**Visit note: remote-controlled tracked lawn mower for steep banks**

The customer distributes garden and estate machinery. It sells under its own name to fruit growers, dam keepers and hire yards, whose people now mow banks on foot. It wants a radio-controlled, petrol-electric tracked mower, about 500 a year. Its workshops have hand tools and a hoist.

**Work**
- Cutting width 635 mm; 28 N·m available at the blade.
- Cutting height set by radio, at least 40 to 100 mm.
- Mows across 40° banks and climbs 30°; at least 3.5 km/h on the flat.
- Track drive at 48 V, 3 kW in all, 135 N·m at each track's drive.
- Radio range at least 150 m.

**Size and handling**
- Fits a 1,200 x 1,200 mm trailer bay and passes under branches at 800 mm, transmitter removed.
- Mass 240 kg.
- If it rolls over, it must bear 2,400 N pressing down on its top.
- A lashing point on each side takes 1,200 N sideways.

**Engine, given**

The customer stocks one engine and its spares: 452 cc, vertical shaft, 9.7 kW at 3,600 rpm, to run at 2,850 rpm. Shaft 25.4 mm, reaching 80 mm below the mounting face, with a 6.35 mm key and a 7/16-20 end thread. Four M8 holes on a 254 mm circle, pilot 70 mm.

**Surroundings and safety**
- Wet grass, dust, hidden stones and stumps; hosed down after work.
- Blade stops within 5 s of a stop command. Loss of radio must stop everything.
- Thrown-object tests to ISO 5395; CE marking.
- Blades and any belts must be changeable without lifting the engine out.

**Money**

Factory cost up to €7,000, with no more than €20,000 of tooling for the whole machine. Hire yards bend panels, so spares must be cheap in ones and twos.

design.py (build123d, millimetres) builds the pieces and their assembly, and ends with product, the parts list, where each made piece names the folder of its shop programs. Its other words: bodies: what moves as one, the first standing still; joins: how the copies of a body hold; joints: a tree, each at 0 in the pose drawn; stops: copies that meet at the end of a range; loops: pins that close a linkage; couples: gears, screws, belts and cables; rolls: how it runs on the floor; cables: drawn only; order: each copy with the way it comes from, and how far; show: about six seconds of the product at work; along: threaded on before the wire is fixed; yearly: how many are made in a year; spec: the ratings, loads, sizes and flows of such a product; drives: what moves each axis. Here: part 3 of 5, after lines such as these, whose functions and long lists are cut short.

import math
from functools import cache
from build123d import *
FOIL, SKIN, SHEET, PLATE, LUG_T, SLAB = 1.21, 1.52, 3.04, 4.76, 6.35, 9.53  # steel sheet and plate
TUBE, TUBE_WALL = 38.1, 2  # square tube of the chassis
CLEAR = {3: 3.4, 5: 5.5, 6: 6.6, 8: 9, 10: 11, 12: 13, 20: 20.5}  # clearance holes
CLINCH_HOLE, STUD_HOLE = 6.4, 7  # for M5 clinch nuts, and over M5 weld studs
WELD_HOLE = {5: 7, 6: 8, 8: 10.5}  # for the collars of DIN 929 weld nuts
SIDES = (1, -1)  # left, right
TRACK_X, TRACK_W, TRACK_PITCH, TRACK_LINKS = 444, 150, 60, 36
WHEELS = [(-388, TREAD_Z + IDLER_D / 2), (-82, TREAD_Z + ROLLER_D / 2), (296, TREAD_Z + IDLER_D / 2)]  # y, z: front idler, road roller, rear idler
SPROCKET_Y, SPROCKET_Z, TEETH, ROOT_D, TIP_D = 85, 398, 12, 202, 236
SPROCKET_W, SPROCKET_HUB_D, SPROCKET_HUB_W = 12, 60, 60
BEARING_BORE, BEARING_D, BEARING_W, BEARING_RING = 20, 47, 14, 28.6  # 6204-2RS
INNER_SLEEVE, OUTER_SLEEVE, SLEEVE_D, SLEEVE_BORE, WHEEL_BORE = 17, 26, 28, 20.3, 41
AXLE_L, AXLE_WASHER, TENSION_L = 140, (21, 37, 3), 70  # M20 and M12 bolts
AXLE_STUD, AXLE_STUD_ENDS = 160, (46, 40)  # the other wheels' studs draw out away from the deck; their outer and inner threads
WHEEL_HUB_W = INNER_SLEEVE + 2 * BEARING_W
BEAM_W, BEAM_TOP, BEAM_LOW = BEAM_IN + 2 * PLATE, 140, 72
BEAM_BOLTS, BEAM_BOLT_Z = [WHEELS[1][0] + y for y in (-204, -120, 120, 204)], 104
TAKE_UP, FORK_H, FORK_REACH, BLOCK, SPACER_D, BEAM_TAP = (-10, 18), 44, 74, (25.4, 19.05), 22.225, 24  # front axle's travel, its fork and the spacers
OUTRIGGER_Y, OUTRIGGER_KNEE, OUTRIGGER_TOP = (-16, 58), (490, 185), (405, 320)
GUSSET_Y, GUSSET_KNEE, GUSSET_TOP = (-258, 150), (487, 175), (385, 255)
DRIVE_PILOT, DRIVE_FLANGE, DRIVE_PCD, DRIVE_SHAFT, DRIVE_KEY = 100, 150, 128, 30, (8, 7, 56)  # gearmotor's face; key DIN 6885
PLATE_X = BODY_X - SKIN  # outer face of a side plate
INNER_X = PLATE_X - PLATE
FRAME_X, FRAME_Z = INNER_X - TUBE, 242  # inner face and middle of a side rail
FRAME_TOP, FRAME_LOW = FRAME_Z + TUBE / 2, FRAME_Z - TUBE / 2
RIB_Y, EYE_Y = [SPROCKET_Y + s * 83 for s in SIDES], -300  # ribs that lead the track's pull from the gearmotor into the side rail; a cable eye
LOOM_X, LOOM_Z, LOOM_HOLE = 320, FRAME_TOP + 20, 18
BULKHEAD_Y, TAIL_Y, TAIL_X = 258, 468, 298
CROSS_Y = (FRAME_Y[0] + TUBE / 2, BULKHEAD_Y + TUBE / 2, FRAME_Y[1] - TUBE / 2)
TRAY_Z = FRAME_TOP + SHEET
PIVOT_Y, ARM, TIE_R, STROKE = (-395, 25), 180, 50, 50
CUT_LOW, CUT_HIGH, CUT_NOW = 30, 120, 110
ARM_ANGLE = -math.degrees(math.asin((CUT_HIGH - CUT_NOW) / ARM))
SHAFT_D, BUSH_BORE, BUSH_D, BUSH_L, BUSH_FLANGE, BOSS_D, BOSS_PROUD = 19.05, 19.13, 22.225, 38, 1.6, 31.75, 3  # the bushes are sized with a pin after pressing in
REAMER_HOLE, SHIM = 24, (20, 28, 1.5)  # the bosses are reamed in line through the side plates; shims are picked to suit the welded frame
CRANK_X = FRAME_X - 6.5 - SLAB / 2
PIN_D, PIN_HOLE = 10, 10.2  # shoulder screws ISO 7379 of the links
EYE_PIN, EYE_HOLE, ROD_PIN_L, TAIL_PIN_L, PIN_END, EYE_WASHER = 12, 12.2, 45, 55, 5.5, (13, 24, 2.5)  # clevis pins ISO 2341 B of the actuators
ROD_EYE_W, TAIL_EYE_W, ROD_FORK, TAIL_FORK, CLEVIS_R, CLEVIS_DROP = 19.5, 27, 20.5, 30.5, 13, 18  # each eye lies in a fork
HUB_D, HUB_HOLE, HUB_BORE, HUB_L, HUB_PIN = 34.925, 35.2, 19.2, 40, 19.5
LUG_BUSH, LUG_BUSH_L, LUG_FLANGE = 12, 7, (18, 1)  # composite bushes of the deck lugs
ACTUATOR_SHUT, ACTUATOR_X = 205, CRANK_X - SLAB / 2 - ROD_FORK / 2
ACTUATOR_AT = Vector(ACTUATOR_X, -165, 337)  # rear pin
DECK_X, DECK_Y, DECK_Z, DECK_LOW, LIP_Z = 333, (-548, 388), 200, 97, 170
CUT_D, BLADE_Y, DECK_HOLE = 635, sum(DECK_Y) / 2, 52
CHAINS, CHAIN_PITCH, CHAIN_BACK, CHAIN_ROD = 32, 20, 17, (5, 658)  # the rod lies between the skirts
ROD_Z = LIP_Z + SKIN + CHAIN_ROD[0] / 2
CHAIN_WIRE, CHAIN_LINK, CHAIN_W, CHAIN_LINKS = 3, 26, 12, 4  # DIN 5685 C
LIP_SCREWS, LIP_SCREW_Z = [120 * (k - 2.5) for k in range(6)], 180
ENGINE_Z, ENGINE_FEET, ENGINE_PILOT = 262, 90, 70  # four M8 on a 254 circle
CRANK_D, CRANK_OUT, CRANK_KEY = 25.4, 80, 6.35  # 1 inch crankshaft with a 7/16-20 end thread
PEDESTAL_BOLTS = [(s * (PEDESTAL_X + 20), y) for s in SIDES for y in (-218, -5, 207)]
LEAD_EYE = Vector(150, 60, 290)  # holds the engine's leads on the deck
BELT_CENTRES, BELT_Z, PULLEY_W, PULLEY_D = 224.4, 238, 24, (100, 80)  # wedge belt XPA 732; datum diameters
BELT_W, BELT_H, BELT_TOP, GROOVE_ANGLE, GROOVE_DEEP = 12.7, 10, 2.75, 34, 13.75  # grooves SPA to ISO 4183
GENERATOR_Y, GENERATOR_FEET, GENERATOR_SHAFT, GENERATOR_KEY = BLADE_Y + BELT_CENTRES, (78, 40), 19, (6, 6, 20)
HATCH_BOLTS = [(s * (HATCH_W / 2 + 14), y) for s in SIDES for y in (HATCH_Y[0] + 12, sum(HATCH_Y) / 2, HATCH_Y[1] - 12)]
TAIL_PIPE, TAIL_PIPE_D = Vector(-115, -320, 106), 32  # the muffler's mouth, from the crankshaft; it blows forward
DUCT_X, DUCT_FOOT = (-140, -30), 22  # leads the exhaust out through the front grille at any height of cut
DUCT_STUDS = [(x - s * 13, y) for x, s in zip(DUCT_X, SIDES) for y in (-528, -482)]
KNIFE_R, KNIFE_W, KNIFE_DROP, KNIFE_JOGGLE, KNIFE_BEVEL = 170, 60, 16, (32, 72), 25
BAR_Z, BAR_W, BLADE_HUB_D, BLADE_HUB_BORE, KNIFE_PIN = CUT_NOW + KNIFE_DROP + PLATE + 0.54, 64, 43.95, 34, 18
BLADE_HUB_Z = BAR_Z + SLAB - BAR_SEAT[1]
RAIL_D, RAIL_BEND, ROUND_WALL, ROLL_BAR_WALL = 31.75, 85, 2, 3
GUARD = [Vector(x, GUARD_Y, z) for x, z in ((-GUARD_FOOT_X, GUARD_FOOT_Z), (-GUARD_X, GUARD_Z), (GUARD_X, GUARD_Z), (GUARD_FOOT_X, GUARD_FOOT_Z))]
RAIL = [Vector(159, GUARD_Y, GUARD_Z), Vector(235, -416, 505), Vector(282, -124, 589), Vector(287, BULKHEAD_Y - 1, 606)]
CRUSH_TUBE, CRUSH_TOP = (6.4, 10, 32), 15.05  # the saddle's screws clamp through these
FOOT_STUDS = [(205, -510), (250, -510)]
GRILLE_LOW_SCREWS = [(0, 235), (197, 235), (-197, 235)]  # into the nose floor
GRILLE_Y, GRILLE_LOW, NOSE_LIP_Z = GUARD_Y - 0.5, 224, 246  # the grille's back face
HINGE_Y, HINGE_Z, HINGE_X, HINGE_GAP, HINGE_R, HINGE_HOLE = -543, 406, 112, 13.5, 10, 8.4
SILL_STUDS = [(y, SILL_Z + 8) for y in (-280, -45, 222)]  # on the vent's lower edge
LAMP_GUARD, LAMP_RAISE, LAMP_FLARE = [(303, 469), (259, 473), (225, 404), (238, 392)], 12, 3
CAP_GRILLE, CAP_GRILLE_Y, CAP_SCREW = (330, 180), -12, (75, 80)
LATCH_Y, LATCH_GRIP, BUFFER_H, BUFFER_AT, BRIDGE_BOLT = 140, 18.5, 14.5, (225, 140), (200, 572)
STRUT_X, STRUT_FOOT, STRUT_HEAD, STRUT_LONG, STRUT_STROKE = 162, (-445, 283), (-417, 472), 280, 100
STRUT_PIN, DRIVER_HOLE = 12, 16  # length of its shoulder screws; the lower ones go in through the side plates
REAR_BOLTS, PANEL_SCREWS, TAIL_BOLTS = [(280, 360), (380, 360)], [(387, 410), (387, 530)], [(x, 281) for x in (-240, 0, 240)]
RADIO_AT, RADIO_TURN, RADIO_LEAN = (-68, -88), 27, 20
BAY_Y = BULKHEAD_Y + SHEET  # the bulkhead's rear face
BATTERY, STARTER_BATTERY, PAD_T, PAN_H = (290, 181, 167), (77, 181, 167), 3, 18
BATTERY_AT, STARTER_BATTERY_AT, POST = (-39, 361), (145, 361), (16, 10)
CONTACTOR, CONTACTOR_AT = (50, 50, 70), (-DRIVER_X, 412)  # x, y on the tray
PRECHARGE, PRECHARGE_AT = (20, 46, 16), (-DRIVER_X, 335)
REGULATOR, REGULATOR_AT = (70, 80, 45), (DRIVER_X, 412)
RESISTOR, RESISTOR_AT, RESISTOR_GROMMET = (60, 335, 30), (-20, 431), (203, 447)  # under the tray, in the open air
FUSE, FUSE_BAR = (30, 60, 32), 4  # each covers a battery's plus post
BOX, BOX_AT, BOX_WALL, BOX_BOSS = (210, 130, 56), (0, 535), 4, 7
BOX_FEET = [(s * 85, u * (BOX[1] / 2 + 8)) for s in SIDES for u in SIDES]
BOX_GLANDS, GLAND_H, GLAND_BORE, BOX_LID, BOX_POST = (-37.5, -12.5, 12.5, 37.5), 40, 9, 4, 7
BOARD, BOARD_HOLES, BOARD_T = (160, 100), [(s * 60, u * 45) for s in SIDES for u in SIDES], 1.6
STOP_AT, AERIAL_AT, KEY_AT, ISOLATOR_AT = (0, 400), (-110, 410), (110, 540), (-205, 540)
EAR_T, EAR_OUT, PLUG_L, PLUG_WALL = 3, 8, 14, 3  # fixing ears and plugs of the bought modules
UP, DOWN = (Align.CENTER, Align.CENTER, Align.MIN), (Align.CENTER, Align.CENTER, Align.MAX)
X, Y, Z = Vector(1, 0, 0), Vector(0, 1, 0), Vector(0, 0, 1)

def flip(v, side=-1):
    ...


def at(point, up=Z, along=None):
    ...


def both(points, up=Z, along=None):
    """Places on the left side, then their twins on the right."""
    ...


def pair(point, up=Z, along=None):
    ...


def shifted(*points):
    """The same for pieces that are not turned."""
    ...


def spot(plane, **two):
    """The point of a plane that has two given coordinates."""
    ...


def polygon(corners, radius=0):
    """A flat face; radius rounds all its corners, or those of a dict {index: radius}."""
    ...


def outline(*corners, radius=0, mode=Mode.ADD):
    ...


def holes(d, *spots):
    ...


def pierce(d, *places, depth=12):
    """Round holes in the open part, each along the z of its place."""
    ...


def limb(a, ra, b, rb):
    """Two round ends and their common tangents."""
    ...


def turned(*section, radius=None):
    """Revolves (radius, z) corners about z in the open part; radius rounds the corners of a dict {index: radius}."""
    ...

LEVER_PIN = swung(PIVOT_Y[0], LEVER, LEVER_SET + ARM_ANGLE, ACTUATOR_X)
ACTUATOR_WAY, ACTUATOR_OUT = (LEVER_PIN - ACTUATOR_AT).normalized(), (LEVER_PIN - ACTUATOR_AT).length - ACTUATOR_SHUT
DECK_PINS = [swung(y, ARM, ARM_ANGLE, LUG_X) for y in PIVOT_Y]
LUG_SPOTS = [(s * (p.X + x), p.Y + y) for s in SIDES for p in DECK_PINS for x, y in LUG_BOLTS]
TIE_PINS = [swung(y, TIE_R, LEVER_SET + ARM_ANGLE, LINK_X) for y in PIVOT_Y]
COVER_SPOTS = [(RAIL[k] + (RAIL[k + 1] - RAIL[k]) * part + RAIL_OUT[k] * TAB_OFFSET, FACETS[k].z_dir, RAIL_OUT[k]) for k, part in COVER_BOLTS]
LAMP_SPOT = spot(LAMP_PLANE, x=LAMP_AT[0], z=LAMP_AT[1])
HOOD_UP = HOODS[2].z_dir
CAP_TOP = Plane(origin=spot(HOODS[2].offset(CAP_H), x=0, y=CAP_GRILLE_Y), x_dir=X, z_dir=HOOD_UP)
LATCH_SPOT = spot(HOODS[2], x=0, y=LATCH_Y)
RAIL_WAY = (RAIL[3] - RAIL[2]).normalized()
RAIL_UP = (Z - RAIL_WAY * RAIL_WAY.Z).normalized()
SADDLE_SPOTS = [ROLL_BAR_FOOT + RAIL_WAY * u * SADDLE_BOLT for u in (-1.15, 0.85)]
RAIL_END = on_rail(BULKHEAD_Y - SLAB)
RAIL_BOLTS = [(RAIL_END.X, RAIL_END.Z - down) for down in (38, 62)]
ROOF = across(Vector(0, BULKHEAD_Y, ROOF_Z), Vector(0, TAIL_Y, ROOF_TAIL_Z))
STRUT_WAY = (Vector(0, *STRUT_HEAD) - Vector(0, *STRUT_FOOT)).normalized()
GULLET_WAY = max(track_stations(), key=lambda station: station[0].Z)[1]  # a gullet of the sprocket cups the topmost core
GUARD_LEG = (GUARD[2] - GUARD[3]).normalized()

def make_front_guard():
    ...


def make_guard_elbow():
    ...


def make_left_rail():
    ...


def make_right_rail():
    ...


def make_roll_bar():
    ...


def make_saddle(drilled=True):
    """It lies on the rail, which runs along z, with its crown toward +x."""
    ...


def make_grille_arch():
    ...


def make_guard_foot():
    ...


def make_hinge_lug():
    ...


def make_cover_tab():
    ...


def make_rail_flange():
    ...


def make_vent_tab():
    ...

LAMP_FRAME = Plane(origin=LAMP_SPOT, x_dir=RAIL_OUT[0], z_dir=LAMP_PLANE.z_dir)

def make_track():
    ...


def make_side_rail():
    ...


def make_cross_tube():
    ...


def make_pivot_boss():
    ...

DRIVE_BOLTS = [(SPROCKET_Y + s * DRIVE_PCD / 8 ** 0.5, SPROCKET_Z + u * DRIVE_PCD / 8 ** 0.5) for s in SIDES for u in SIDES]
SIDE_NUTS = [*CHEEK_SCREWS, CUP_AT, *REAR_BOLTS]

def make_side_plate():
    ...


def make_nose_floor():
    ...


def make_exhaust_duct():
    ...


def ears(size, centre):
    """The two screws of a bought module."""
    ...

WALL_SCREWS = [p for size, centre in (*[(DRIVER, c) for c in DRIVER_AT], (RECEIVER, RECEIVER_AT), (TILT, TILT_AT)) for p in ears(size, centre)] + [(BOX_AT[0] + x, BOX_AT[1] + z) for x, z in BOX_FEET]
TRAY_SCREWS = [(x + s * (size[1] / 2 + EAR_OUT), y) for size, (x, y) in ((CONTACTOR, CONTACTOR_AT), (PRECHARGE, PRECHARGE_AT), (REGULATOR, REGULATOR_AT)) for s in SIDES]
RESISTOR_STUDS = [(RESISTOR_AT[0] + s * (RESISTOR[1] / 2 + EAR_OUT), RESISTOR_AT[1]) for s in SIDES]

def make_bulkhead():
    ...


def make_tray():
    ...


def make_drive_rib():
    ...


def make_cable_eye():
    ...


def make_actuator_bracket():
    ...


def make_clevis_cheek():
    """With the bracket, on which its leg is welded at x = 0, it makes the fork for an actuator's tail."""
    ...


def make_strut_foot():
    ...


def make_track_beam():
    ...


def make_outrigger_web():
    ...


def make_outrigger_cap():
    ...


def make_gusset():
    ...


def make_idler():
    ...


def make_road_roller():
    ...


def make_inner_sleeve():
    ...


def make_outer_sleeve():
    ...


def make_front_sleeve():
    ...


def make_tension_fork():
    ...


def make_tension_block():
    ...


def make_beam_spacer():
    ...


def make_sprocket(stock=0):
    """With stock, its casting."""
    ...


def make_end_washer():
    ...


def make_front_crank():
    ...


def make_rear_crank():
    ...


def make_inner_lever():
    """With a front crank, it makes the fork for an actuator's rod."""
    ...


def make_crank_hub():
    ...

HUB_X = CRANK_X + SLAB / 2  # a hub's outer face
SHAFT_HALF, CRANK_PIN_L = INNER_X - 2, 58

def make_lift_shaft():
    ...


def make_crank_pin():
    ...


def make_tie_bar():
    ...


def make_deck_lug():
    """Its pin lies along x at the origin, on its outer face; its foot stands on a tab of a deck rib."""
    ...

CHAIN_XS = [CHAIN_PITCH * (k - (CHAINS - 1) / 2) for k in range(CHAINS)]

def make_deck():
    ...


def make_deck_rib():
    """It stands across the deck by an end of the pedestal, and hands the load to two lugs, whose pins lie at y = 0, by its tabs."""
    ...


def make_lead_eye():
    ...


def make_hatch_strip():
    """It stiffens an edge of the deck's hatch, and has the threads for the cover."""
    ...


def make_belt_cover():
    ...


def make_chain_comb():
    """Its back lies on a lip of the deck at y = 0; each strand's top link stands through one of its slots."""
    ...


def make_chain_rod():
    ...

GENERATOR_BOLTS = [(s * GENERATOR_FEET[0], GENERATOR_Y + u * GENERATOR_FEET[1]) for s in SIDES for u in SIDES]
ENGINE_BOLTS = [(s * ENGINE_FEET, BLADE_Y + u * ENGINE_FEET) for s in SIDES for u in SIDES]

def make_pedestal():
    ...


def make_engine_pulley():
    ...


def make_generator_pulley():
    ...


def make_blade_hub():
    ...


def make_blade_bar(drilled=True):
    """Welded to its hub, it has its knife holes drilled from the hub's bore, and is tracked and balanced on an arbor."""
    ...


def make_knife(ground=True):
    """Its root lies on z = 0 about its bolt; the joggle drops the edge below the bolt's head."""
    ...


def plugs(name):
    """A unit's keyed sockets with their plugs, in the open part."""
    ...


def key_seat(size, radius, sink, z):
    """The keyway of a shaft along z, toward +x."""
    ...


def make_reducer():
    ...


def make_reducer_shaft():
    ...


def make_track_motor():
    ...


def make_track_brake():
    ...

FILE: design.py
@cache
def make_engine_block():
    with BuildPart() as block:
        turned((17.5, -4), (ENGINE_PILOT / 2, -4), (ENGINE_PILOT / 2, 0), (112, 0), (122, 60), (17.5, 60))  # sump
        with GridLocations(2 * ENGINE_FEET, 2 * ENGINE_FEET, 2, 2):
            Cylinder(19, 40, align=UP)
        with BuildSketch(Plane.XY.offset(60)):
            RectangleRounded(200, 230, 45)
        extrude(amount=110)
        with Locations((0, -185, 112)):
            Box(84, 150, 84)  # cylinder and head
            with GridLocations(1, 13, 1, 9):
                Box(116, 4, 116)
        with BuildSketch(Plane.XZ.offset(260)):
            with Locations((0, 112)):
                RectangleRounded(92, 92, 18)
        extrude(amount=15, taper=12)  # valve cover
        with GridLocations(2 * ENGINE_FEET, 2 * ENGINE_FEET, 2, 2):
            Cylinder(4, 18, align=UP, mode=Mode.SUBTRACT)
        plugs("engine")
    return block.part


@cache
def make_engine_shroud():
    with BuildPart() as shroud:
        turned((0, 170), (160, 170), (156, 250), (108, 262), (100, 292), (0, 292), radius={2: 22, 4: 14})
        with BuildSketch(Plane.XY.offset(170)):
            with Locations((0, -160)):
                RectangleRounded(160, 160, 35)
        extrude(amount=52, taper=10)
        with Locations((0, 0, 292)):
            with PolarLocations(58, 24):
                Box(52, 5, 12, mode=Mode.SUBTRACT)  # air inlet
    return shroud.part


@cache
def make_muffler():
    with BuildPart() as muffler:
        with Locations((-128, -190, 105)):
            Box(76, 130, 110)
        fillet(muffler.edges(), 18)
        with Locations(at((-42, -250, 112), -X)):
            Cylinder(7, 70, align=UP)  # exhaust pipe
        with Locations(at(TAIL_PIPE, Y)):
            Cylinder(TAIL_PIPE_D / 2 - 3, 80, align=UP)
            Cylinder(TAIL_PIPE_D / 2, 40, align=UP)  # spark arrester
            Cylinder(TAIL_PIPE_D / 2 - 4.5, 60, align=UP, mode=Mode.SUBTRACT)
        with Locations(at((-172, -190, 105), X, Y)):
            Box(120, 100, 1)  # heat shield
            with GridLocations(70, 1, 2, 1):
                Cylinder(5, 7, align=UP)
    return muffler.part


@cache
def make_air_cleaner():
    with BuildPart() as cleaner:
        with Locations((135, -195, 110)):
            Box(62, 140, 100)
        fillet(cleaner.edges(), 12)
        with Locations((84, -215, 112)):
            Box(42, 40, 44)  # carburettor
        with Locations(at((42, -250, 112), X)):
            Cylinder(7, 70, align=UP)
    return cleaner.part


@cache
def make_starter():
    with BuildPart() as starter:
        with Locations((131, 20, 170)):
            Cylinder(31, 105, align=DOWN)
        chamfer(starter.edges().sort_by(Axis.Z)[0], 5)
        plugs("starter")
    return starter.part


@cache
def make_fuel_tank():
    with BuildPart() as tank:
        with Locations((0, 205, 225)):
            Box(230, 170, 100)
        fillet(tank.edges(), 20)
        add(make_engine_shroud(), mode=Mode.SUBTRACT)
        with Locations((50, 200, 275)):
            Cylinder(26, 22, align=UP)  # filler cap
    return tank.part


CRANK_SEAT, CRANK_KEY_SIZE = BELT_Z + PULLEY_W / 2 - ENGINE_Z, (CRANK_KEY, CRANK_KEY, 50)


@cache
def make_crankshaft():
    r = CRANK_D / 2 - 0.01
    with BuildPart() as shaft:
        turned((0, 60), (17.45, 60), (17.45, CRANK_SEAT), (r, CRANK_SEAT), (r, 1 - CRANK_OUT), (r - 1, -CRANK_OUT), (5.555, -CRANK_OUT), (5.555, 32 - CRANK_OUT), (0, 32 - CRANK_OUT))
        key_seat(CRANK_KEY_SIZE, CRANK_D / 2, 3.6, CRANK_SEAT - 30)
    return shaft.part


@cache
def make_generator():
    with BuildPart() as case:
        with BuildSketch():
            RectangleRounded(2 * GENERATOR_FEET[0] + 26, 2 * GENERATOR_FEET[1] + 48, 14)
            with GridLocations(2 * GENERATOR_FEET[0], 2 * GENERATOR_FEET[1], 2, 2):
                SlotCenterToCenter(20, CLEAR[8], rotation=90, mode=Mode.SUBTRACT)  # sets the belt's tension
        extrude(amount=10)
        turned((0, 10), (62, 10), (62, 135), (50, 150), (0, 150))
        with Locations((0, 0, 80)):
            with PolarLocations(62, 20):
                Box(8, 6, 90, mode=Mode.SUBTRACT)
        Cylinder(12.5, 50, align=UP, mode=Mode.SUBTRACT)
        plugs("generator")
    return case.part


@cache
def make_generator_shaft():
    r, end = GENERATOR_SHAFT / 2 - 0.01, CRANK_SEAT - PULLEY_W + 0.5
    with BuildPart() as shaft:
        turned((0, 50), (12.45, 50), (12.45, CRANK_SEAT), (r, CRANK_SEAT), (r, end + 0.5), (r - 0.5, end), (4, end), (4, end + 19), (0, end + 19))
        key_seat(GENERATOR_KEY, GENERATOR_SHAFT / 2, 3.5, CRANK_SEAT - PULLEY_W / 2)
    return shaft.part


@cache
def make_v_belt():
    low = BELT_W / 2 - BELT_H * math.tan(math.radians(GROOVE_ANGLE / 2))
    path = limb((0, 0), PULLEY_D[0] / 2, (0, BELT_CENTRES), PULLEY_D[1] / 2).outer_wire()
    with BuildPart() as belt:
        with BuildSketch(Plane(origin=path @ 0, x_dir=(path @ 0 - Y * BELT_CENTRES * ((path @ 0).Y > BELT_CENTRES / 2)), z_dir=path % 0)):
            outline((BELT_TOP, -BELT_W / 2), (BELT_TOP, BELT_W / 2), (BELT_TOP - BELT_H, low), (BELT_TOP - BELT_H, -low))
        sweep(path=path)
    return belt.part


@cache
def make_actuator():
    """The rear pin lies along y at the origin, the rod points to +z, the motor lies at -x."""
    with BuildPart() as housing:
        with BuildSketch(Plane.XY.offset(16)):
            with Locations((-19, 0)):
                SlotCenterToCenter(38, 44)
        extrude(amount=30)
        fillet(housing.edges().filter_by(Plane.XY), 2.5)
        Box(24, TAIL_EYE_W, 17, align=UP)
        Cylinder(12, TAIL_EYE_W, rotation=(90, 0, 0))
        with Locations((0, 0, 46)):
            Cylinder(17, ACTUATOR_SHUT - 70, align=UP)
            Cylinder(10.1, ACTUATOR_SHUT, align=UP, mode=Mode.SUBTRACT)
        with Locations((-38, 0, 46)):
            Cylinder(18, 75, align=UP)
        pierce(EYE_HOLE, at((0, 0, 0), Y), depth=40)
        plugs("actuator")
    return housing.part


@cache
def make_actuator_rod():
    with BuildPart() as rod:
        with Locations((0, 0, 46)):
            Cylinder(10, ACTUATOR_SHUT - 34, align=UP)
        chamfer(rod.edges().sort_by(Axis.Z)[-1], 2)
        with Locations(*[(0, s * (ROD_EYE_W / 2 + 5), ACTUATOR_SHUT) for s in SIDES]):
            Box(30, 10, 40, mode=Mode.SUBTRACT)
        pierce(EYE_HOLE, at((0, 0, ACTUATOR_SHUT), Y), depth=40)
    return rod.part


@cache
def make_strut_tube():
    """Its eye is at the origin with the pin along x, and it points to +z."""
    with BuildPart() as tube:
        turned((0, 20), (9, 20), (9, 162), (4.05, 162), (4.05, 150), (7.5, 150), (7.5, 24), (0, 24))
        Cylinder(8, 10, rotation=(0, 90, 0))
        Box(10, 10, 21, align=UP)
        pierce(8.1, at((0, 0, 0), X))
    return tube.part


@cache
def make_strut_rod():
    """As it stands when the strut is right out."""
    with BuildPart() as rod:
        turned((0, 142), (7.45, 142), (7.45, 150), (4, 150), (4, STRUT_LONG - 5), (0, STRUT_LONG - 5))
        with Locations((0, 0, STRUT_LONG)):
            Cylinder(8, 10, rotation=(0, 90, 0))
        pierce(8.1, at((0, 0, STRUT_LONG), X))
    return rod.part


@cache
def make_latch_barrel():
    with BuildPart() as barrel:
        turned((6.5, 4), (9.5, 4), (9.5, -SKIN), (11.5, -SKIN), (11.5, -4), (9.5, -4), (9.5, 0.2 - LATCH_GRIP), (6.5, 0.2 - LATCH_GRIP))
    return barrel.part


@cache
def make_latch_cam():
    with BuildPart() as cam:
        turned((0, 5.5), (8, 5.5), (8, 4), (6.45, 4), (6.45, -LATCH_GRIP), (0, -LATCH_GRIP))
        with Locations((0, 0, 5.5)):
            Box(3, 16, 5, align=UP)  # wing
        with BuildSketch(Plane.XY.offset(-LATCH_GRIP)):
            add(limb((0, 0), 8, (0, 28), 7))
        extrude(amount=-2)
    return cam.part


@cache
def make_lamp():
    with BuildPart() as lamp:
        with BuildSketch():
            RectangleRounded(22, 62, 6)
        extrude(amount=LAMP_RAISE - 2.5)
        fillet(lamp.edges().group_by(Axis.Z)[-1], 2)
        Cylinder(5, 12, align=DOWN)  # hollow stud for its lead
    return lamp.part


@cache
def make_buffer():
    with BuildPart() as buffer:
        turned((0, -10), (2.5, -10), (2.5, 0), (10, 0), (9, BUFFER_H), (0, BUFFER_H))  # the latched hood squeezes it
    return buffer.part


def terminals(size, side):
    """The feet of a battery's plus post, which lies on that side, and of its minus post, from the middle of its base."""
    return [Vector(s * side * (size[0] / 2 - 18), size[1] / 2 - 25, size[2]) for s in SIDES]


@cache
def make_battery(name, size, side):
    with BuildPart() as battery:
        Box(*size, align=UP)
        fillet(battery.edges().filter_by(Axis.Z), 8)
        with Locations(*terminals(size, side)):
            Cylinder(POST[0] / 2, POST[1], align=UP)
        pierce(8, Pos(terminals(size, side)[0] + Z * POST[1]), depth=2 * POST[1])  # the minus post is drawn with its bolt in
        plugs(name)
    return battery.part


@cache
def make_fuse_holder(name):
    """It stands over a battery's plus post; the bolt that holds it lies deep in a well."""
    with BuildPart() as holder:
        with BuildSketch():
            with Locations((0, (FUSE[0] - FUSE[1]) / 2)):
                RectangleRounded(*FUSE[:2], 6)
        extrude(amount=FUSE[2])
        Cylinder(POST[0] / 2 + 0.5, POST[1], align=UP, mode=Mode.SUBTRACT)
        with Locations((0, 0, FUSE[2])):
            CounterBoreHole(CLEAR[8] / 2, 11, FUSE[2] - POST[1] - FUSE_BAR)
        plugs(name)
    return holder.part


@cache
def make_module(name, size, fins=0, hole=CLEAR[5]):
    """A sealed electrical unit on two ears."""
    with BuildPart() as module:
        Box(*size, align=UP)
        fillet(module.edges().filter_by(Axis.Z), 4)
        with BuildSketch():
            SlotCenterToCenter(size[1] + 2 * EAR_OUT, 16, rotation=90)
            holes(hole, *ears(size, (0, 0)))
        extrude(amount=EAR_T)
        if fins:
            with Locations((0, 0, size[2])):
                with GridLocations(size[0] / (fins + 1), 1, fins, 1):
                    Box(size[0] / (fins + 1) - 3, size[1] - 66, 24, mode=Mode.SUBTRACT)
        plugs(name)
    return module.part


BOX_POSTS = [(s * (BOX[0] / 2 - BOX_POST), u * (BOX[1] / 2 - BOX_POST)) for s in SIDES for u in SIDES]
GLAND_SPOTS = [(Vector(s * BOX[0] / 2, y, GLAND_H), X * s) for s in SIDES for y in BOX_GLANDS]


@cache
def make_control_box():
    with BuildPart() as box:
        with BuildSketch():
            RectangleRounded(*BOX[:2], BOX_POST)
        extrude(amount=BOX[2])
        with BuildSketch(Plane.XY.offset(BOX_WALL)):
            Rectangle(BOX[0] - 2 * BOX_WALL, BOX[1] - 2 * BOX_WALL)
            holes(2 * BOX_POST, *BOX_POSTS)
            with Locations(*[(math.copysign(BOX[0] / 2, x), math.copysign(BOX[1] / 2, y)) for x, y in BOX_POSTS]):
                Rectangle(2 * BOX_POST, 2 * BOX_POST, mode=Mode.SUBTRACT)
        extrude(amount=BOX[2], mode=Mode.SUBTRACT)
        with BuildSketch():
            with GridLocations(2 * BOX_FEET[0][0], 1, 2, 1):
                SlotCenterToCenter(2 * BOX_FEET[0][1], 16, rotation=90)
            holes(CLEAR[5], *BOX_FEET)
        extrude(amount=EAR_T)
        with BuildSketch(Plane.XY.offset(BOX_WALL)):
            with Locations(*BOARD_HOLES):
                Circle(3.5)
                Circle(1.5, mode=Mode.SUBTRACT)
        extrude(amount=BOX_BOSS)
        pierce(5, *[Pos(x, y, BOX[2]) for x, y in BOX_POSTS], depth=20)
        pierce(16.2, *[at(p, way) for p, way in GLAND_SPOTS])
    return box.part


@cache
def make_box_lid():
    with BuildPart() as lid:
        with BuildSketch():
            RectangleRounded(*BOX[:2], BOX_POST)
            holes(CLEAR[5], *BOX_POSTS)
        extrude(amount=BOX_LID)
    return lid.part


@cache
def make_panel_device(collar, deep):
    """A switch for a 22 mm panel hole, with its contact block behind."""
    with BuildPart() as device:
        turned((0, -2), (9, -2), (9, 2), (8, 2), (8, collar), (13, collar), (14.75, 0), (11, 0), (11, -14), (9, -14), (9, -deep), (0, -deep))
    return device.part


@cache
def make_stop_head():
    with BuildPart() as head:
        turned((0, -2), (8.95, -2), (8.95, 2), (7.95, 2), (7.95, 19), (20, 21), (20, 34), (0, 36), radius={4: 6})
    return head.part


@cache
def make_switch_key(width):
    with BuildPart() as key:
        with BuildSketch(Plane.XZ):
            with Locations((0, 9)):
                RectangleRounded(width, 20, 3, align=(Align.CENTER, Align.MIN))
        extrude(amount=width / 12, both=True)
        turned((0, -2), (8.95, -2), (8.95, 2), (7.95, 2), (7.95, 9), (10, 9), (9, 13), (0, 13))
    return key.part


@cache
def make_aerial():
    with BuildPart() as aerial:
        turned((0, 16), (22, 14), (24, 0), (6, 0), (6, -14), (0, -14), radius={1: 8})
    return aerial.part


@cache
def make_grommet(hole, panel):
    r = hole / 2
    with BuildPart() as grommet:
        turned((r - 3.5, 2.2), (r + 3.5, 2.2), (r + 3.5, 0), (r, 0), (r, -panel), (r + 1.5, -panel), (r + 1.5, -panel - 0.8), (r - 1, -panel - 3), (r - 3.5, -panel - 3))  # a head, and a barb that leads in
    return grommet.part


@cache
def make_rail_plug():
    r = RAIL_D / 2 - ROUND_WALL + 0.02
    with BuildPart() as plug:
        turned((0, 0), (r, 0), (r, -11), (r - 1, -12), (r - 2, -12), (r - 2, -2), (0, -2))
    return plug.part


@cache
def make_gland():
    with BuildPart() as gland:
        hexagon(19, 3.5)
        turned((0, -8), (8, -8), (8, 0), (7.6, 0), (7.6, 5.5), (10.6, 5.5), (10.6, 19), (7.6, 25), (0, 25))
        Cylinder(GLAND_BORE / 2, 60, mode=Mode.SUBTRACT)
    return gland.part


@cache
def make_chain():
    r = (CHAIN_W - CHAIN_WIRE) / 2
    half = (CHAIN_LINK + CHAIN_WIRE) / 2 - r
    with BuildPart() as link:
        with BuildSketch():
            with Locations((r, 0)):
                Circle(CHAIN_WIRE / 2)
        sweep(path=Plane.XZ * limb((0, -half), r, (0, half), r).outer_wire())
    return Part([Location((0, 0, -CHAIN_LINK / 2 - k * (CHAIN_LINK - 0.02)), (0, 0, 90 * (k % 2))) * link.part.solid() for k in range(CHAIN_LINKS)])


# ================================================================ standard parts; a screw bears on z = 0 and points to -z
HEXES = {5: (8, 4.7, 6.2), 6: (10, 5.2, 7), 8: (13, 6.8, 9.2), 12: (18, 10.8, 14.4), 20: (30, 18, 24)}  # across flats, nut, lock nut
FLANGE_HEADS = {6: (10, 6.6, 14.2, 1), 8: (13, 8.1, 18, 1.25), 10: (15, 9.2, 22.3, 1.5), 11.11: (16, 10, 25, 1.27)}  # across flats, height, flange, pitch
SHOULDERS = {8: (6, 11, 13, 5.5, 1), 10: (8, 13, 16, 7, 1.25)}  # thread, its length, head, its height, pitch
WELD_NUTS = {5: (10, 4), 6: (11, 5), 8: (14, 6.5)}  # DIN 929: across flats, height


def hexagon(flats, high, z=0):
    """A hexagon with its top corners taken off, in the open part."""
    prism = Solid.extrude(polygon([tuple(Vector(flats / math.sqrt(3), 0).rotate(Axis.Z, 60 * k))[:2] for k in range(6)]), Z * high)
    add(Pos(0, 0, z) * (prism & Solid.make_cone(0.48 * flats + 1.7 * high, 0.48 * flats, high)))


def shank(d, length):
    turned((0, 0), (d / 2, 0), (d / 2, 0.6 - length), (d / 2 - 0.6, -length), (0, -length))


def socket(flats, depth, top):
    extrude(Pos(0, 0, top) * polygon([tuple(Vector(flats / math.sqrt(3), 0).rotate(Axis.Z, 60 * k))[:2] for k in range(6)]), depth, dir=-Z, mode=Mode.SUBTRACT)


@cache
def make_flange_bolt(d, length):
    flats, high, rim, pitch = FLANGE_HEADS[d]
    with BuildPart() as bolt:
        hexagon(flats, high)
        turned((0, 0), (rim / 2, 0), (rim / 2, 1.2), (flats / 2 - 0.2, 2.3), (0, 2.3))
        shank(d, length)
    return bolt.part


@cache
def make_hex_bolt(d, length):
    with BuildPart() as bolt:
        hexagon(HEXES[d][0], d * 0.625)
        shank(d, length)
    return bolt.part


@cache
def make_button_screw(d, length):
    rim, high, flats = {3: (5.7, 1.65, 2), 5: (9.5, 2.75, 3), 6: (10.5, 3.3, 4)}[d]
    with BuildPart() as screw:
        turned((0, 0), (rim / 2, 0), (rim / 2, 0.15 * high), (0.38 * rim, 0.72 * high), (0.22 * rim, high), (0, high))
        shank(d, length)
        socket(flats, high / 2, high)
    return screw.part


@cache
def make_cap_screw(d, length):
    rim, flats = {6: (10, 5), 8: (13, 6)}[d]
    with BuildPart() as screw:
        turned((0, 0), (rim / 2, 0), (rim / 2, 0.9 * d), (rim / 2 - 0.1 * d, d), (0, d))
        shank(d, length)
        socket(flats, 0.55 * d, d)
    return screw.part


@cache
def make_shoulder_screw(d, length):
    thread, long, rim, high, pitch = SHOULDERS[d]
    with BuildPart() as screw:
        turned((0, 0), (d / 2, 0), (d / 2, length), (rim / 2, length), (rim / 2, length + high), (0, length + high))
        shank(thread, long)
        socket(d / 2, 0.6 * high, length + high)
    return screw.part


KNIFE_SHOULDER = BAR_Z - CUT_NOW - KNIFE_DROP


@cache
def make_knife_bolt():
    with BuildPart() as bolt:
        hexagon(24, 7, KNIFE_SHOULDER)
        turned((0, 0), (KNIFE_PIN / 2, 0), (KNIFE_PIN / 2, KNIFE_SHOULDER), (17, KNIFE_SHOULDER), (17, KNIFE_SHOULDER + 2), (0, KNIFE_SHOULDER + 2))
        shank(12, 26)
    return bolt.part


@cache
def make_nut(d, flats, high, collar=0, rim=0):
    """A plain nut; with collar, a nylon-insert nut of that height; with rim, a flange nut."""
    with BuildPart() as nut:
        hexagon(flats, high)
        if collar:
            Cone(0.47 * flats, 0.4 * flats, collar, align=UP)
        if rim:
            Cylinder(rim / 2, 1, align=UP)
        Cylinder(d / 2, 4 * high, mode=Mode.SUBTRACT)
    return nut.part


@cache
def make_weld_nut(d):
    with BuildPart() as nut:
        add(make_nut(d, *WELD_NUTS[d]))
        turned((d / 2, 0), *[(WELD_HOLE[d] / 2 - 0.05, z) for z in (0, -0.75)], (d / 2, -0.75))  # its collar centres it in the sheet
    return nut.part


def make_lock_nut(d):
    return make_nut(d, *HEXES[d])


@cache
def make_ring(bore, d, high):
    """A washer, a spacer or a bearing's ring."""
    with BuildPart() as ring:
        turned((bore / 2, 0), (d / 2, 0), (d / 2, high), (bore / 2, high))
    return ring.part


@cache
def make_clinch_nut():
    with BuildPart() as nut:
        turned((2.5, -0.9), (CLINCH_HOLE / 2, -0.9), (CLINCH_HOLE / 2, 0), (4.35, 0), (4.35, 2), (2.5, 2))
    return nut.part


@cache
def make_weld_stud(d, length):
    rim = {5: 6.5, 8: 9}[d] / 2
    with BuildPart() as stud:
        turned((0, 0), (rim, 0), (rim, 1), (d / 2, 1), (d / 2, length), (0, length))
    return stud.part


@cache
def make_bush():
    r = BUSH_D / 2 + 0.022  # sold oversize, for pressing in
    with BuildPart() as bush:
        turned((BUSH_BORE / 2, BUSH_FLANGE), (14.3, BUSH_FLANGE), (14.3, 0), (r, 0), (r, 1 - BUSH_L), (BUSH_D / 2 - 0.6, -BUSH_L), (BUSH_BORE / 2, -BUSH_L))
    return bush.part

@cache
def make_lug_bush():
    r, (rim, lip) = LUG_BUSH / 2 + 0.015, LUG_FLANGE  # sold oversize, for pressing in
    with BuildPart() as bush:
        turned((PIN_D / 2 + 0.02, lip), (rim / 2, lip), (rim / 2, 0), (r, 0), (r, lip + 0.6 - LUG_BUSH_L), (r - 0.2, lip - LUG_BUSH_L), (PIN_D / 2 + 0.02, lip - LUG_BUSH_L))
    return bush.part


@cache
def make_clevis_pin(length):
    r = EYE_PIN / 2
    with BuildPart() as pin:
        turned((0, 4), (8.4, 4), (10, 2.4), (10, 0), (r, 0), (r, 3 - length), (r - 1.2, -length), (0, -length))
        pierce(3.2, at((0, 0, PIN_END - length), X), depth=2 * EYE_PIN)
    return pin.part


@cache
def make_split_pin():
    """Its eye seats on z = 0. Its legs are bent apart once it is in; they are drawn straight."""
    with BuildPart() as pin:
        Cylinder(1.4, 20, align=DOWN)
        Cylinder(1.4, 1.6, align=UP)
        with Locations((0, 0, 3.6)):
            Torus(2.1, 0.7, rotation=(90, 0, 0))
    return pin.part


@cache
def make_key(size):
    with BuildPart() as key:
        with BuildSketch():
            SlotOverall(size[2], size[0])
        extrude(amount=size[1])
    return key.part


@cache
def make_spring_pin():
    with BuildPart() as pin:
        turned((2.5, -16), (3.25, -16), (4, -14.2), (4, 14.2), (3.25, 16), (2.5, 16))
        Box(0.96, 5, 32, align=(Align.CENTER, Align.MIN, Align.CENTER), mode=Mode.SUBTRACT)
    return pin.part


@cache
def make_threaded_rod(d, length):
    with BuildPart() as rod:
        shank(d, length)
    return rod.part


# ================================================================ where the pieces go; left copies come first
AXLES = [Vector(TRACK_X, y, z) for y, z in WHEELS]  # front, middle, rear
IDLERS, ROLLERS = both(AXLES[::2], X), both(AXLES[1:2], X)
wheel_faces = lambda out: [at(flip(p + X * u * out, s), X * s * u) for s in SIDES for p in AXLES for u in SIDES]  # outer, inner
on_axles = lambda axles, u, out=0: both([p + X * u * (BEAM_W / 2 + AXLE_WASHER[2] + out) for p in axles], X * u, Y)  # on the outer or inner washers
SPACER_SPOTS = [Vector(TRACK_X, y, BEAM_BOLT_Z) for y in BEAM_BOLTS]
DRIVE_AT, SPROCKET_AT = Vector(INNER_X, SPROCKET_Y, SPROCKET_Z), Vector(TRACK_X, SPROCKET_Y, SPROCKET_Z)
DRIVES, MOTORS = pair(DRIVE_AT, X, Y), pair(DRIVE_AT, X, Y + Z)
upright = lambda y: [Pos(0, y, 0), Pos(0, y, 0) * Rot(0, 0, 180)]
facing_out = lambda *points: [at(flip(Vector(p), s), Z, X * s) for s in SIDES for p in points]

PIVOTS = [Vector(CRANK_X, y, FRAME_Z) for y in PIVOT_Y]
TIPPED = Rot(ARM_ANGLE, 0, 0)
on_crank = lambda *pins: both([(CRANK_X - SLAB / 2, p.Y, p.Z) for p in pins], -X)
ACTUATORS = [at(flip(ACTUATOR_AT, s), ACTUATOR_WAY, X.cross(ACTUATOR_WAY)) for s in SIDES]
EYE_PINS = [(LEVER_PIN, HUB_X, SLAB + ROD_FORK + PLATE, ROD_PIN_L), (ACTUATOR_AT, FRAME_X, SLAB + TAIL_FORK + PLATE, TAIL_PIN_L)]  # eye, outer face and width of its fork, pin
on_pin = lambda eye, x: pair((x, eye.Y, eye.Z), -X, Z)

ENGINE, GENERATOR = Pos(0, BLADE_Y, ENGINE_Z), Pos(0, GENERATOR_Y, ENGINE_Z)
LIPS = [Pos(0, y, 0) * Rot(0, 0, turn) for y, turn in zip(DECK_Y, (0, 180))]  # y points into the deck
PULLEY_Z = BELT_Z - PULLEY_W / 2
KNIVES = [Pos(0, BLADE_Y, 0) * Rot(0, 0, turn) * Pos(KNIFE_R, 0, 0) for turn in (0, 180)]

on_covers = lambda sink: [at(flip(p - up * sink, s), flip(up, s), flip(out, s)) for s in SIDES for p, up, out in COVER_SPOTS]
LAMP_UP = LAMP_FRAME.z_dir
on_lamps = lambda rise: pair(LAMP_SPOT + LAMP_UP * rise, LAMP_UP, LAMP_FRAME.x_dir)
HINGE, HINGE_W = Vector(HINGE_X, HINGE_Y, HINGE_Z), HINGE_GAP + 2 * LUG_T
STRUT_ENDS = [Vector(STRUT_X, *STRUT_HEAD), Vector(STRUT_X, *STRUT_FOOT)]
STRUTS = [at(flip(STRUT_ENDS[0], s), -STRUT_WAY, X) for s in SIDES]
LATCH, OVER = at(LATCH_SPOT, HOOD_UP, X), Rot(180, 0, 0)
RADIO = Location(CAP_TOP.offset(SKIN)) * Pos(RADIO_AT[0], RADIO_AT[1] - CAP_GRILLE_Y) * Rot(0, 0, RADIO_TURN)

on_wall = lambda x, z, out=0: at((x, BAY_Y + out, z), Y, X)
on_tray = lambda x, y, up=0: Pos(x, y, TRAY_Z + up)
CONTROL, STOP, AERIAL = on_wall(*BOX_AT), *[at(spot(ROOF, x=x, y=y), ROOF.z_dir, X) for x, y in (STOP_AT, AERIAL_AT)]
KEY, ISOLATOR = [at((x, TAIL_Y, z), Y, X) for x, z in (KEY_AT, ISOLATOR_AT)]
behind = lambda place, t=SKIN: place * Pos(0, 0, -t) * OVER  # under the sheet that holds it
CONTACTOR_ON, PRECHARGE_ON, REGULATOR_ON = [on_tray(*spot) * Rot(0, 0, 90) for spot in (CONTACTOR_AT, PRECHARGE_AT, REGULATOR_AT)]
RESISTOR_ON, BATTERY_ON, STARTER_BATTERY_ON = behind(on_tray(*RESISTOR_AT), SHEET) * Rot(0, 0, -90), *[on_tray(*spot, SKIN + PAD_T) for spot in (BATTERY_AT, STARTER_BATTERY_AT)]
PLUS, MINUS, START_PLUS, START_MINUS = [place * Pos(p) for place, size, side in ((BATTERY_ON, BATTERY, -1), (STARTER_BATTERY_ON, STARTER_BATTERY, 1)) for p in terminals(size, side)]
on_sides = lambda x, spots, way=X: both([(x, y, z) for y, z in spots], way)

if __name__ == "__main__":
    assembly = Compound(children=[
        *[p * make_side_rail() for p in shifted((FRAME_X + TUBE / 2, 0, FRAME_Z))],  # Side rail
        *[Pos(0, y, FRAME_Z) * make_cross_tube() for y in CROSS_Y],  # Cross tube
        *[p * make_pivot_boss() for p in both([(FRAME_X - BOSS_PROUD, y, FRAME_Z) for y in PIVOT_Y], X)],  # Pivot boss
        *[p * make_side_plate() for p in shifted((PLATE_X - PLATE / 2, 0, 0))],  # Side plate
        make_nose_floor(),  # Nose floor-1
        Pos(0, BULKHEAD_Y, 0) * make_bulkhead(),  # Bulkhead-1
        make_tray(),  # Tray-1
        *[p * make_actuator_bracket() for p in shifted((FRAME_X - SLAB / 2, 0, 0))],  # Actuator bracket
        *[p * make_clevis_cheek() for p in facing_out((FRAME_X - SLAB, ACTUATOR_AT.Y, ACTUATOR_AT.Z))],  # Clevis cheek
        *[p * make_strut_foot() for p in shifted((STRUT_X - (STRUT_PIN + SLAB) / 2, 0, 0))],  # Strut foot
        *[upright(y)[k] * make_drive_rib() for k in (0, 1) for y in RIB_Y],  # Drive rib
        *[p * make_cable_eye() for p in upright(EYE_Y)],  # Cable eye
        *[p * make_grommet(LOOM_HOLE, LUG_T) for p in both([(LOOM_X, y + LUG_T / 2, LOOM_Z) for y in (*RIB_Y, EYE_Y)], Y)],  # Loom grommet
        *[p * make_weld_nut(6) for p in on_sides(INNER_X, SIDE_NUTS, -X)],  # Side nut
        *[p * make_vent_tab() for p in shifted(*[(PLATE_X - SKIN - SHEET / 2, y, 0) for y, z in SILL_STUDS])],  # Vent tab
        *[at((x, GRILLE_Y + PLATE, z), Y) * make_weld_nut(6) for x, z in GRILLE_LOW_SCREWS],  # Nose nut
        *[p * make_weld_stud(8, 20) for p in shifted(*[(x, y, FRAME_LOW) for x, y in FOOT_STUDS])],  # Foot stud
        *[Pos(x, y, FRAME_LOW) * make_weld_stud(5, 12) for x, y in DUCT_STUDS],  # Duct stud
        Pos(sum(DUCT_X) / 2, 0, 0) * make_exhaust_duct(),  # Exhaust duct-1
        *[Pos(x, y, FRAME_LOW + SKIN) * make_nut(5, 8, 5, rim=11.8) for x, y in DUCT_STUDS],  # Duct nut
        *[behind(on_wall(x, z), SHEET) * make_weld_nut(5) for x, z in WALL_SCREWS],  # Bulkhead nut
        *[on_wall(s * BRIDGE_BOLT[0], BRIDGE_BOLT[1]) * make_weld_nut(6) for s in SIDES],  # Bridge nut
        *[behind(on_tray(x, y), SHEET) * make_weld_nut(5) for x, y in TRAY_SCREWS],  # Tray nut
        *[at((x, TAIL_Y - SKIN - SHEET, z), -Y) * make_weld_nut(6) for x, z in TAIL_BOLTS],  # Tail nut
        *[behind(on_tray(x, y), SHEET) * make_weld_stud(5, 12) for x, y in RESISTOR_STUDS],  # Resistor stud
        *[p * make_track_beam() for p in shifted((TRACK_X, 0, 0))],  # Track beam
        *[upright(y + u * PLATE / 2)[k] * make_outrigger_web() for k in (0, 1) for y, u in zip(OUTRIGGER_Y, SIDES)],  # Outrigger web
        *[p * make_outrigger_cap() for p in upright(sum(OUTRIGGER_Y) / 2)],  # Outrigger cap
        *[upright(y)[k] * make_gusset() for k in (0, 1) for y in GUSSET_Y],  # Gusset

        *[p * make_idler() for p in IDLERS],  # Idler
        *[p * make_road_roller() for p in ROLLERS],  # Road roller
        *[p * make_ring(BEARING_RING + 0.1, BEARING_D, BEARING_W) for p in wheel_faces(INNER_SLEEVE / 2)],  # Bearing outer ring
        *[p * make_ring(BEARING_BORE, BEARING_RING, BEARING_W) for p in wheel_faces(INNER_SLEEVE / 2)],  # Bearing inner ring
        *[p * make_inner_sleeve() for p in both([p - X * INNER_SLEEVE / 2 for p in AXLES], X)],  # Inner sleeve
        *[p * make_front_sleeve() for k, p in enumerate(wheel_faces(WHEEL_HUB_W / 2)) if k % 6 < 2],  # Front sleeve
        *[p * make_outer_sleeve() for k, p in enumerate(wheel_faces(WHEEL_HUB_W / 2)) if k % 6 > 1],  # Outer sleeve
        *[p * make_ring(*AXLE_WASHER) for p in wheel_faces(BEAM_W / 2)],  # Axle washer
        *[p * make_hex_bolt(BEARING_BORE, AXLE_L) for p in on_axles(AXLES[:1], 1)],  # Axle bolt
        *[p * make_threaded_rod(BEARING_BORE, AXLE_STUD) for p in on_axles(AXLES[1:], 1, HEXES[20][2] + 3)],  # Axle stud
        *[p * make_nut(BEARING_BORE, *HEXES[20][:2]) for p in on_axles(AXLES[1:], -1)],  # Inner axle nut
        *[p * make_lock_nut(BEARING_BORE) for p in on_axles(AXLES[:1], -1) + on_axles(AXLES[1:], 1)],  # Axle nut
        *[p * make_tension_fork() for p in shifted(AXLES[0])],  # Tension fork
        *[p * make_tension_block() for p in both(SPACER_SPOTS[:1], X, Z)],  # Tension block
        *[p * make_hex_bolt(12, TENSION_L) for p in pair((TRACK_X, WHEELS[0][0] + FORK_REACH + TENSION_L, BEAM_BOLT_Z), Y, X)],  # Tension screw
        *[p * make_nut(12, *HEXES[12][:2]) for p in pair(SPACER_SPOTS[0] + Y * BLOCK[1] / 2, Y, X)],  # Tension nut
        *[p * make_beam_spacer() for p in both(SPACER_SPOTS[1:], X)],  # Beam spacer
        *[p * make_flange_bolt(10, 25) for u in SIDES for p in both([p + X * u * BEAM_W / 2 for p in SPACER_SPOTS], X * u)],  # Beam bolt
        *[p * make_reducer() for p in DRIVES],  # Reducer
        *[p * make_track_motor() for p in MOTORS],  # Track motor
        *[p * make_track_brake() for p in DRIVES],  # Track brake
        *[p * make_reducer_shaft() for p in pair(DRIVE_AT, X, GULLET_WAY)],  # Reducer shaft
        *[p * make_flange_bolt(10, 16) for p in both([(PLATE_X, y, z) for y, z in DRIVE_BOLTS], X)],  # Reducer bolt
        *[p * make_key(DRIVE_KEY) for p in pair(SPROCKET_AT + GULLET_WAY * (DRIVE_SHAFT / 2 - 4), GULLET_WAY, X)],  # Sprocket key
        *[p * make_sprocket() for p in pair(SPROCKET_AT, X, GULLET_WAY)],  # Sprocket
        *[p * make_end_washer() for p in pair(SPROCKET_AT + X * SPROCKET_HUB_W / 2, X)],  # End washer
        *[p * make_flange_bolt(10, 25) for p in pair(SPROCKET_AT + X * (SPROCKET_HUB_W / 2 + PLATE), X)],  # Sprocket bolt
        *[p * make_track() for p in shifted((TRACK_X, 0, 0))],  # Track

        *[p * make_bush() for p in both([(FRAME_X - BOSS_PROUD, y, FRAME_Z) for y in PIVOT_Y], -X)],  # Pivot bush
        *[p * make_ring(*SHIM) for p in both([(FRAME_X - BOSS_PROUD - BUSH_FLANGE, y, FRAME_Z) for y in PIVOT_Y], -X)],  # Crank shim
        *[p * TIPPED * make_front_crank() for p in shifted(PIVOTS[0])],  # Front crank
        *[p * make_crank_hub() for p in pair((HUB_X, PIVOT_Y[0], FRAME_Z), -X, Z)],  # Crank hub
        *[p * TIPPED * make_inner_lever() for p in shifted(PIVOTS[0] - X * (SLAB / 2 + ROD_FORK + PLATE / 2))],  # Inner lever
        at((0, PIVOT_Y[0], FRAME_Z), X, Z) * make_lift_shaft(),  # Lift shaft-1
        *[p * make_spring_pin() for p in shifted((HUB_X - HUB_PIN, PIVOT_Y[0], FRAME_Z))],  # Spring pin
        *[p * TIPPED * make_rear_crank() for p in shifted(PIVOTS[1])],  # Rear crank
        *[p * make_crank_pin() for p in pair((SHAFT_HALF, PIVOT_Y[1], FRAME_Z), -X)],  # Crank pin
        *[p * make_tie_bar() for p in shifted(TIE_PINS[0])],  # Tie bar
        *[p * make_shoulder_screw(PIN_D, 10) for p in on_crank(*TIE_PINS)],  # Tie bar screw
        *[p * make_shoulder_screw(PIN_D, 10) for p in on_crank(*DECK_PINS)],  # Deck lug screw
        *[p * make_actuator() for p in ACTUATORS],  # Actuator
        *[p * Pos(0, 0, ACTUATOR_OUT) * make_actuator_rod() for p in ACTUATORS],  # Actuator rod
        *[p * make_clevis_pin(long) for eye, x, wide, long in EYE_PINS[:1] for p in on_pin(eye, x - wide)],  # Rod pin
        *[p * make_clevis_pin(long) for eye, x, wide, long in EYE_PINS[1:] for p in on_pin(eye, x - wide)],  # Tail pin
        *[p * make_ring(*EYE_WASHER) for eye, x, wide, long in EYE_PINS for p in on_pin(eye, x + EYE_WASHER[2])],  # Pin washer
        *[p * make_split_pin() for eye, x, wide, long in EYE_PINS for p in pair((x - wide + long - PIN_END, eye.Y, eye.Z + EYE_PIN / 2), Z, Y)],  # Split pin

        make_deck(),  # Deck-1
        *[upright(p.Y)[k] * make_deck_rib() for k, p in enumerate(DECK_PINS)],  # Deck rib
        *[p * make_deck_lug() for p in facing_out(*DECK_PINS)],  # Deck lug
        *[p * make_lug_bush() for p in both(DECK_PINS, X)],  # Lug bush
        *[Pos(x, y, DECK_Z + PLATE + LUG_T) * make_weld_nut(8) for x, y in LUG_SPOTS],  # Lug nut
        *[at((x, y, DECK_Z - SHEET), -Z) * make_flange_bolt(8, 25) for x, y in LUG_SPOTS],  # Lug bolt
        Pos(0, 0, DECK_Z - SHEET) * make_belt_cover(),  # Belt cover-1
        *[p * make_hatch_strip() for p in shifted((HATCH_BOLTS[0][0], 0, DECK_Z))],  # Hatch strip
        *[Pos(x, y, DECK_Z - 2 * SHEET) * OVER * make_flange_bolt(6, 16) for x, y in HATCH_BOLTS],  # Belt cover bolt
        *[lip * Pos(0, SHEET, 0) * make_chain_comb() for lip in LIPS],  # Chain comb
        *[lip * at((x, SHEET + SKIN, LIP_SCREW_Z), Y) * make_clinch_nut() for lip in LIPS for x in LIP_SCREWS],  # Comb nut
        *[lip * at((x, 0, LIP_SCREW_Z), -Y) * make_button_screw(5, 10) for lip in LIPS for x in LIP_SCREWS],  # Comb screw
        *[lip * at((0, CHAIN_BACK, ROD_Z), X) * make_chain_rod() for lip in LIPS],  # Chain rod
        *[lip * at((x, CHAIN_BACK, ROD_Z + CHAIN_ROD[0] / 2), Z, Y) * make_chain() for lip in LIPS for x in CHAIN_XS],  # Chain
        make_pedestal(),  # Pedestal-1
        Pos(0, LEAD_EYE.Y, 0) * make_lead_eye(),  # Lead eye-1
        *[at((x, y, DECK_Z - SHEET), -Z) * make_flange_bolt(8, 16) for x, y in PEDESTAL_BOLTS],  # Pedestal bolt
        *[Pos(x, y, DECK_Z + PLATE) * make_weld_nut(8) for x, y in PEDESTAL_BOLTS],  # Pedestal nut
        *[Pos(x, y, ENGINE_Z - PLATE) * OVER * make_weld_nut(8) for x, y in GENERATOR_BOLTS],  # Generator nut
        ENGINE * make_engine_block(),  # Engine block-1
        ENGINE * make_engine_shroud(),  # Engine shroud-1
        ENGINE * make_muffler(),  # Muffler-1
        ENGINE * make_air_cleaner(),  # Air cleaner-1
        ENGINE * make_starter(),  # Starter-1
        ENGINE * make_fuel_tank(),  # Fuel tank-1
        ENGINE * make_crankshaft(),  # Crankshaft-1
        *[at((x, y, ENGINE_Z - PLATE), -Z) * make_flange_bolt(8, 20) for x, y in ENGINE_BOLTS],  # Engine bolt
        GENERATOR * make_generator(),  # Generator-1
        GENERATOR * make_generator_shaft(),  # Generator shaft-1
        *[Pos(x, y, ENGINE_Z + 10) * make_flange_bolt(8, 25) for x, y in GENERATOR_BOLTS],  # Generator bolt
        at((GENERATOR_SHAFT / 2 - 3.5, GENERATOR_Y, BELT_Z), X, Z) * make_key(GENERATOR_KEY),  # Generator key-1
        Pos(0, GENERATOR_Y, PULLEY_Z) * make_generator_pulley(),  # Generator pulley-1
        Pos(0, GENERATOR_Y, PULLEY_Z) * OVER * make_ring(8.4, 24, 2),  # Pulley washer-1
        Pos(0, GENERATOR_Y, PULLEY_Z - 2) * OVER * make_flange_bolt(8, 16),  # Pulley bolt-1
        Pos(0, BLADE_Y, BELT_Z) * make_v_belt(),  # V-belt-1
        ENGINE * at((CRANK_D / 2 - 3.6, 0, CRANK_SEAT - 30), X, Z) * make_key(CRANK_KEY_SIZE),  # Crankshaft key-1
        Pos(0, BLADE_Y, PULLEY_Z) * make_engine_pulley(),  # Engine pulley-1
        Pos(0, BLADE_Y, BLADE_HUB_Z) * make_blade_hub(),  # Blade hub-1
        Pos(0, BLADE_Y, BAR_Z) * make_blade_bar(),  # Blade bar-1
        Pos(0, BLADE_Y, BAR_Z) * OVER * make_flange_bolt(11.11, 76.2),  # Blade bolt-1
        *[p * Pos(0, 0, CUT_NOW + KNIFE_DROP) * make_knife() for p in KNIVES],  # Knife
        *[p * Pos(0, 0, BAR_Z) * OVER * make_knife_bolt() for p in KNIVES],  # Knife bolt
        *[p * Pos(0, 0, BAR_Z + SLAB) * make_lock_nut(12) for p in KNIVES],  # Knife nut

        make_front_guard(),  # Front guard-1
        *[at(flip(GUARD[3], s), flip(GUARD_LEG, s).cross(Y), flip(GUARD_LEG, s)) * make_guard_elbow() for s in SIDES],  # Guard elbow
        make_left_rail(),  # Left rail-1
        make_right_rail(),  # Right rail-1
        Pos(0, GRILLE_Y, 0) * make_grille_arch(),  # Grille arch-1
        *[Pos(0, 0, FRAME_LOW + PLATE / 2) * Rot(0, turn, 0) * make_guard_foot() for turn in (0, 180)],  # Guard foot
        *[p * make_nut(8, 13, 8, rim=17.9) for p in shifted(*[(x, y, FRAME_LOW + PLATE) for x, y in FOOT_STUDS])],  # Foot nut
        *[p * make_hinge_lug() for p in shifted(*[HINGE + X * u * (HINGE_GAP + LUG_T) / 2 for u in SIDES])],  # Hinge lug
        *[p * make_cover_tab() for p in on_covers(SKIN)],  # Cover tab
        *[p * make_rail_flange() for p in shifted(RAIL_END)],  # Rail flange
        *[p * make_flange_bolt(8, 16) for p in both([(x, BAY_Y, z) for x, z in RAIL_BOLTS], Y)],  # Rail bolt
        make_roll_bar(),  # Roll bar-1
        *[p * make_saddle() for p in pair((SADDLE_SPOTS[0] + SADDLE_SPOTS[1]) / 2, RAIL_WAY, RAIL_UP)],  # Saddle
        *[p * make_cap_screw(6, 45) for p in both([p + RAIL_UP * (RAIL_D / 2 + SHEET) for p in SADDLE_SPOTS], RAIL_UP)],  # Saddle screw
        *[p * make_lock_nut(6) for p in both([p + RAIL_UP * (CRUSH_TOP - CRUSH_TUBE[2]) for p in SADDLE_SPOTS], -RAIL_UP)],  # Saddle nut
        *[p * make_ring(*CRUSH_TUBE) for p in both([p + RAIL_UP * CRUSH_TOP for p in SADDLE_SPOTS], -RAIL_UP)],  # Crush tube
        *[p * make_rail_plug() for p in pair(RAIL[3], RAIL_WAY)],  # Rail plug
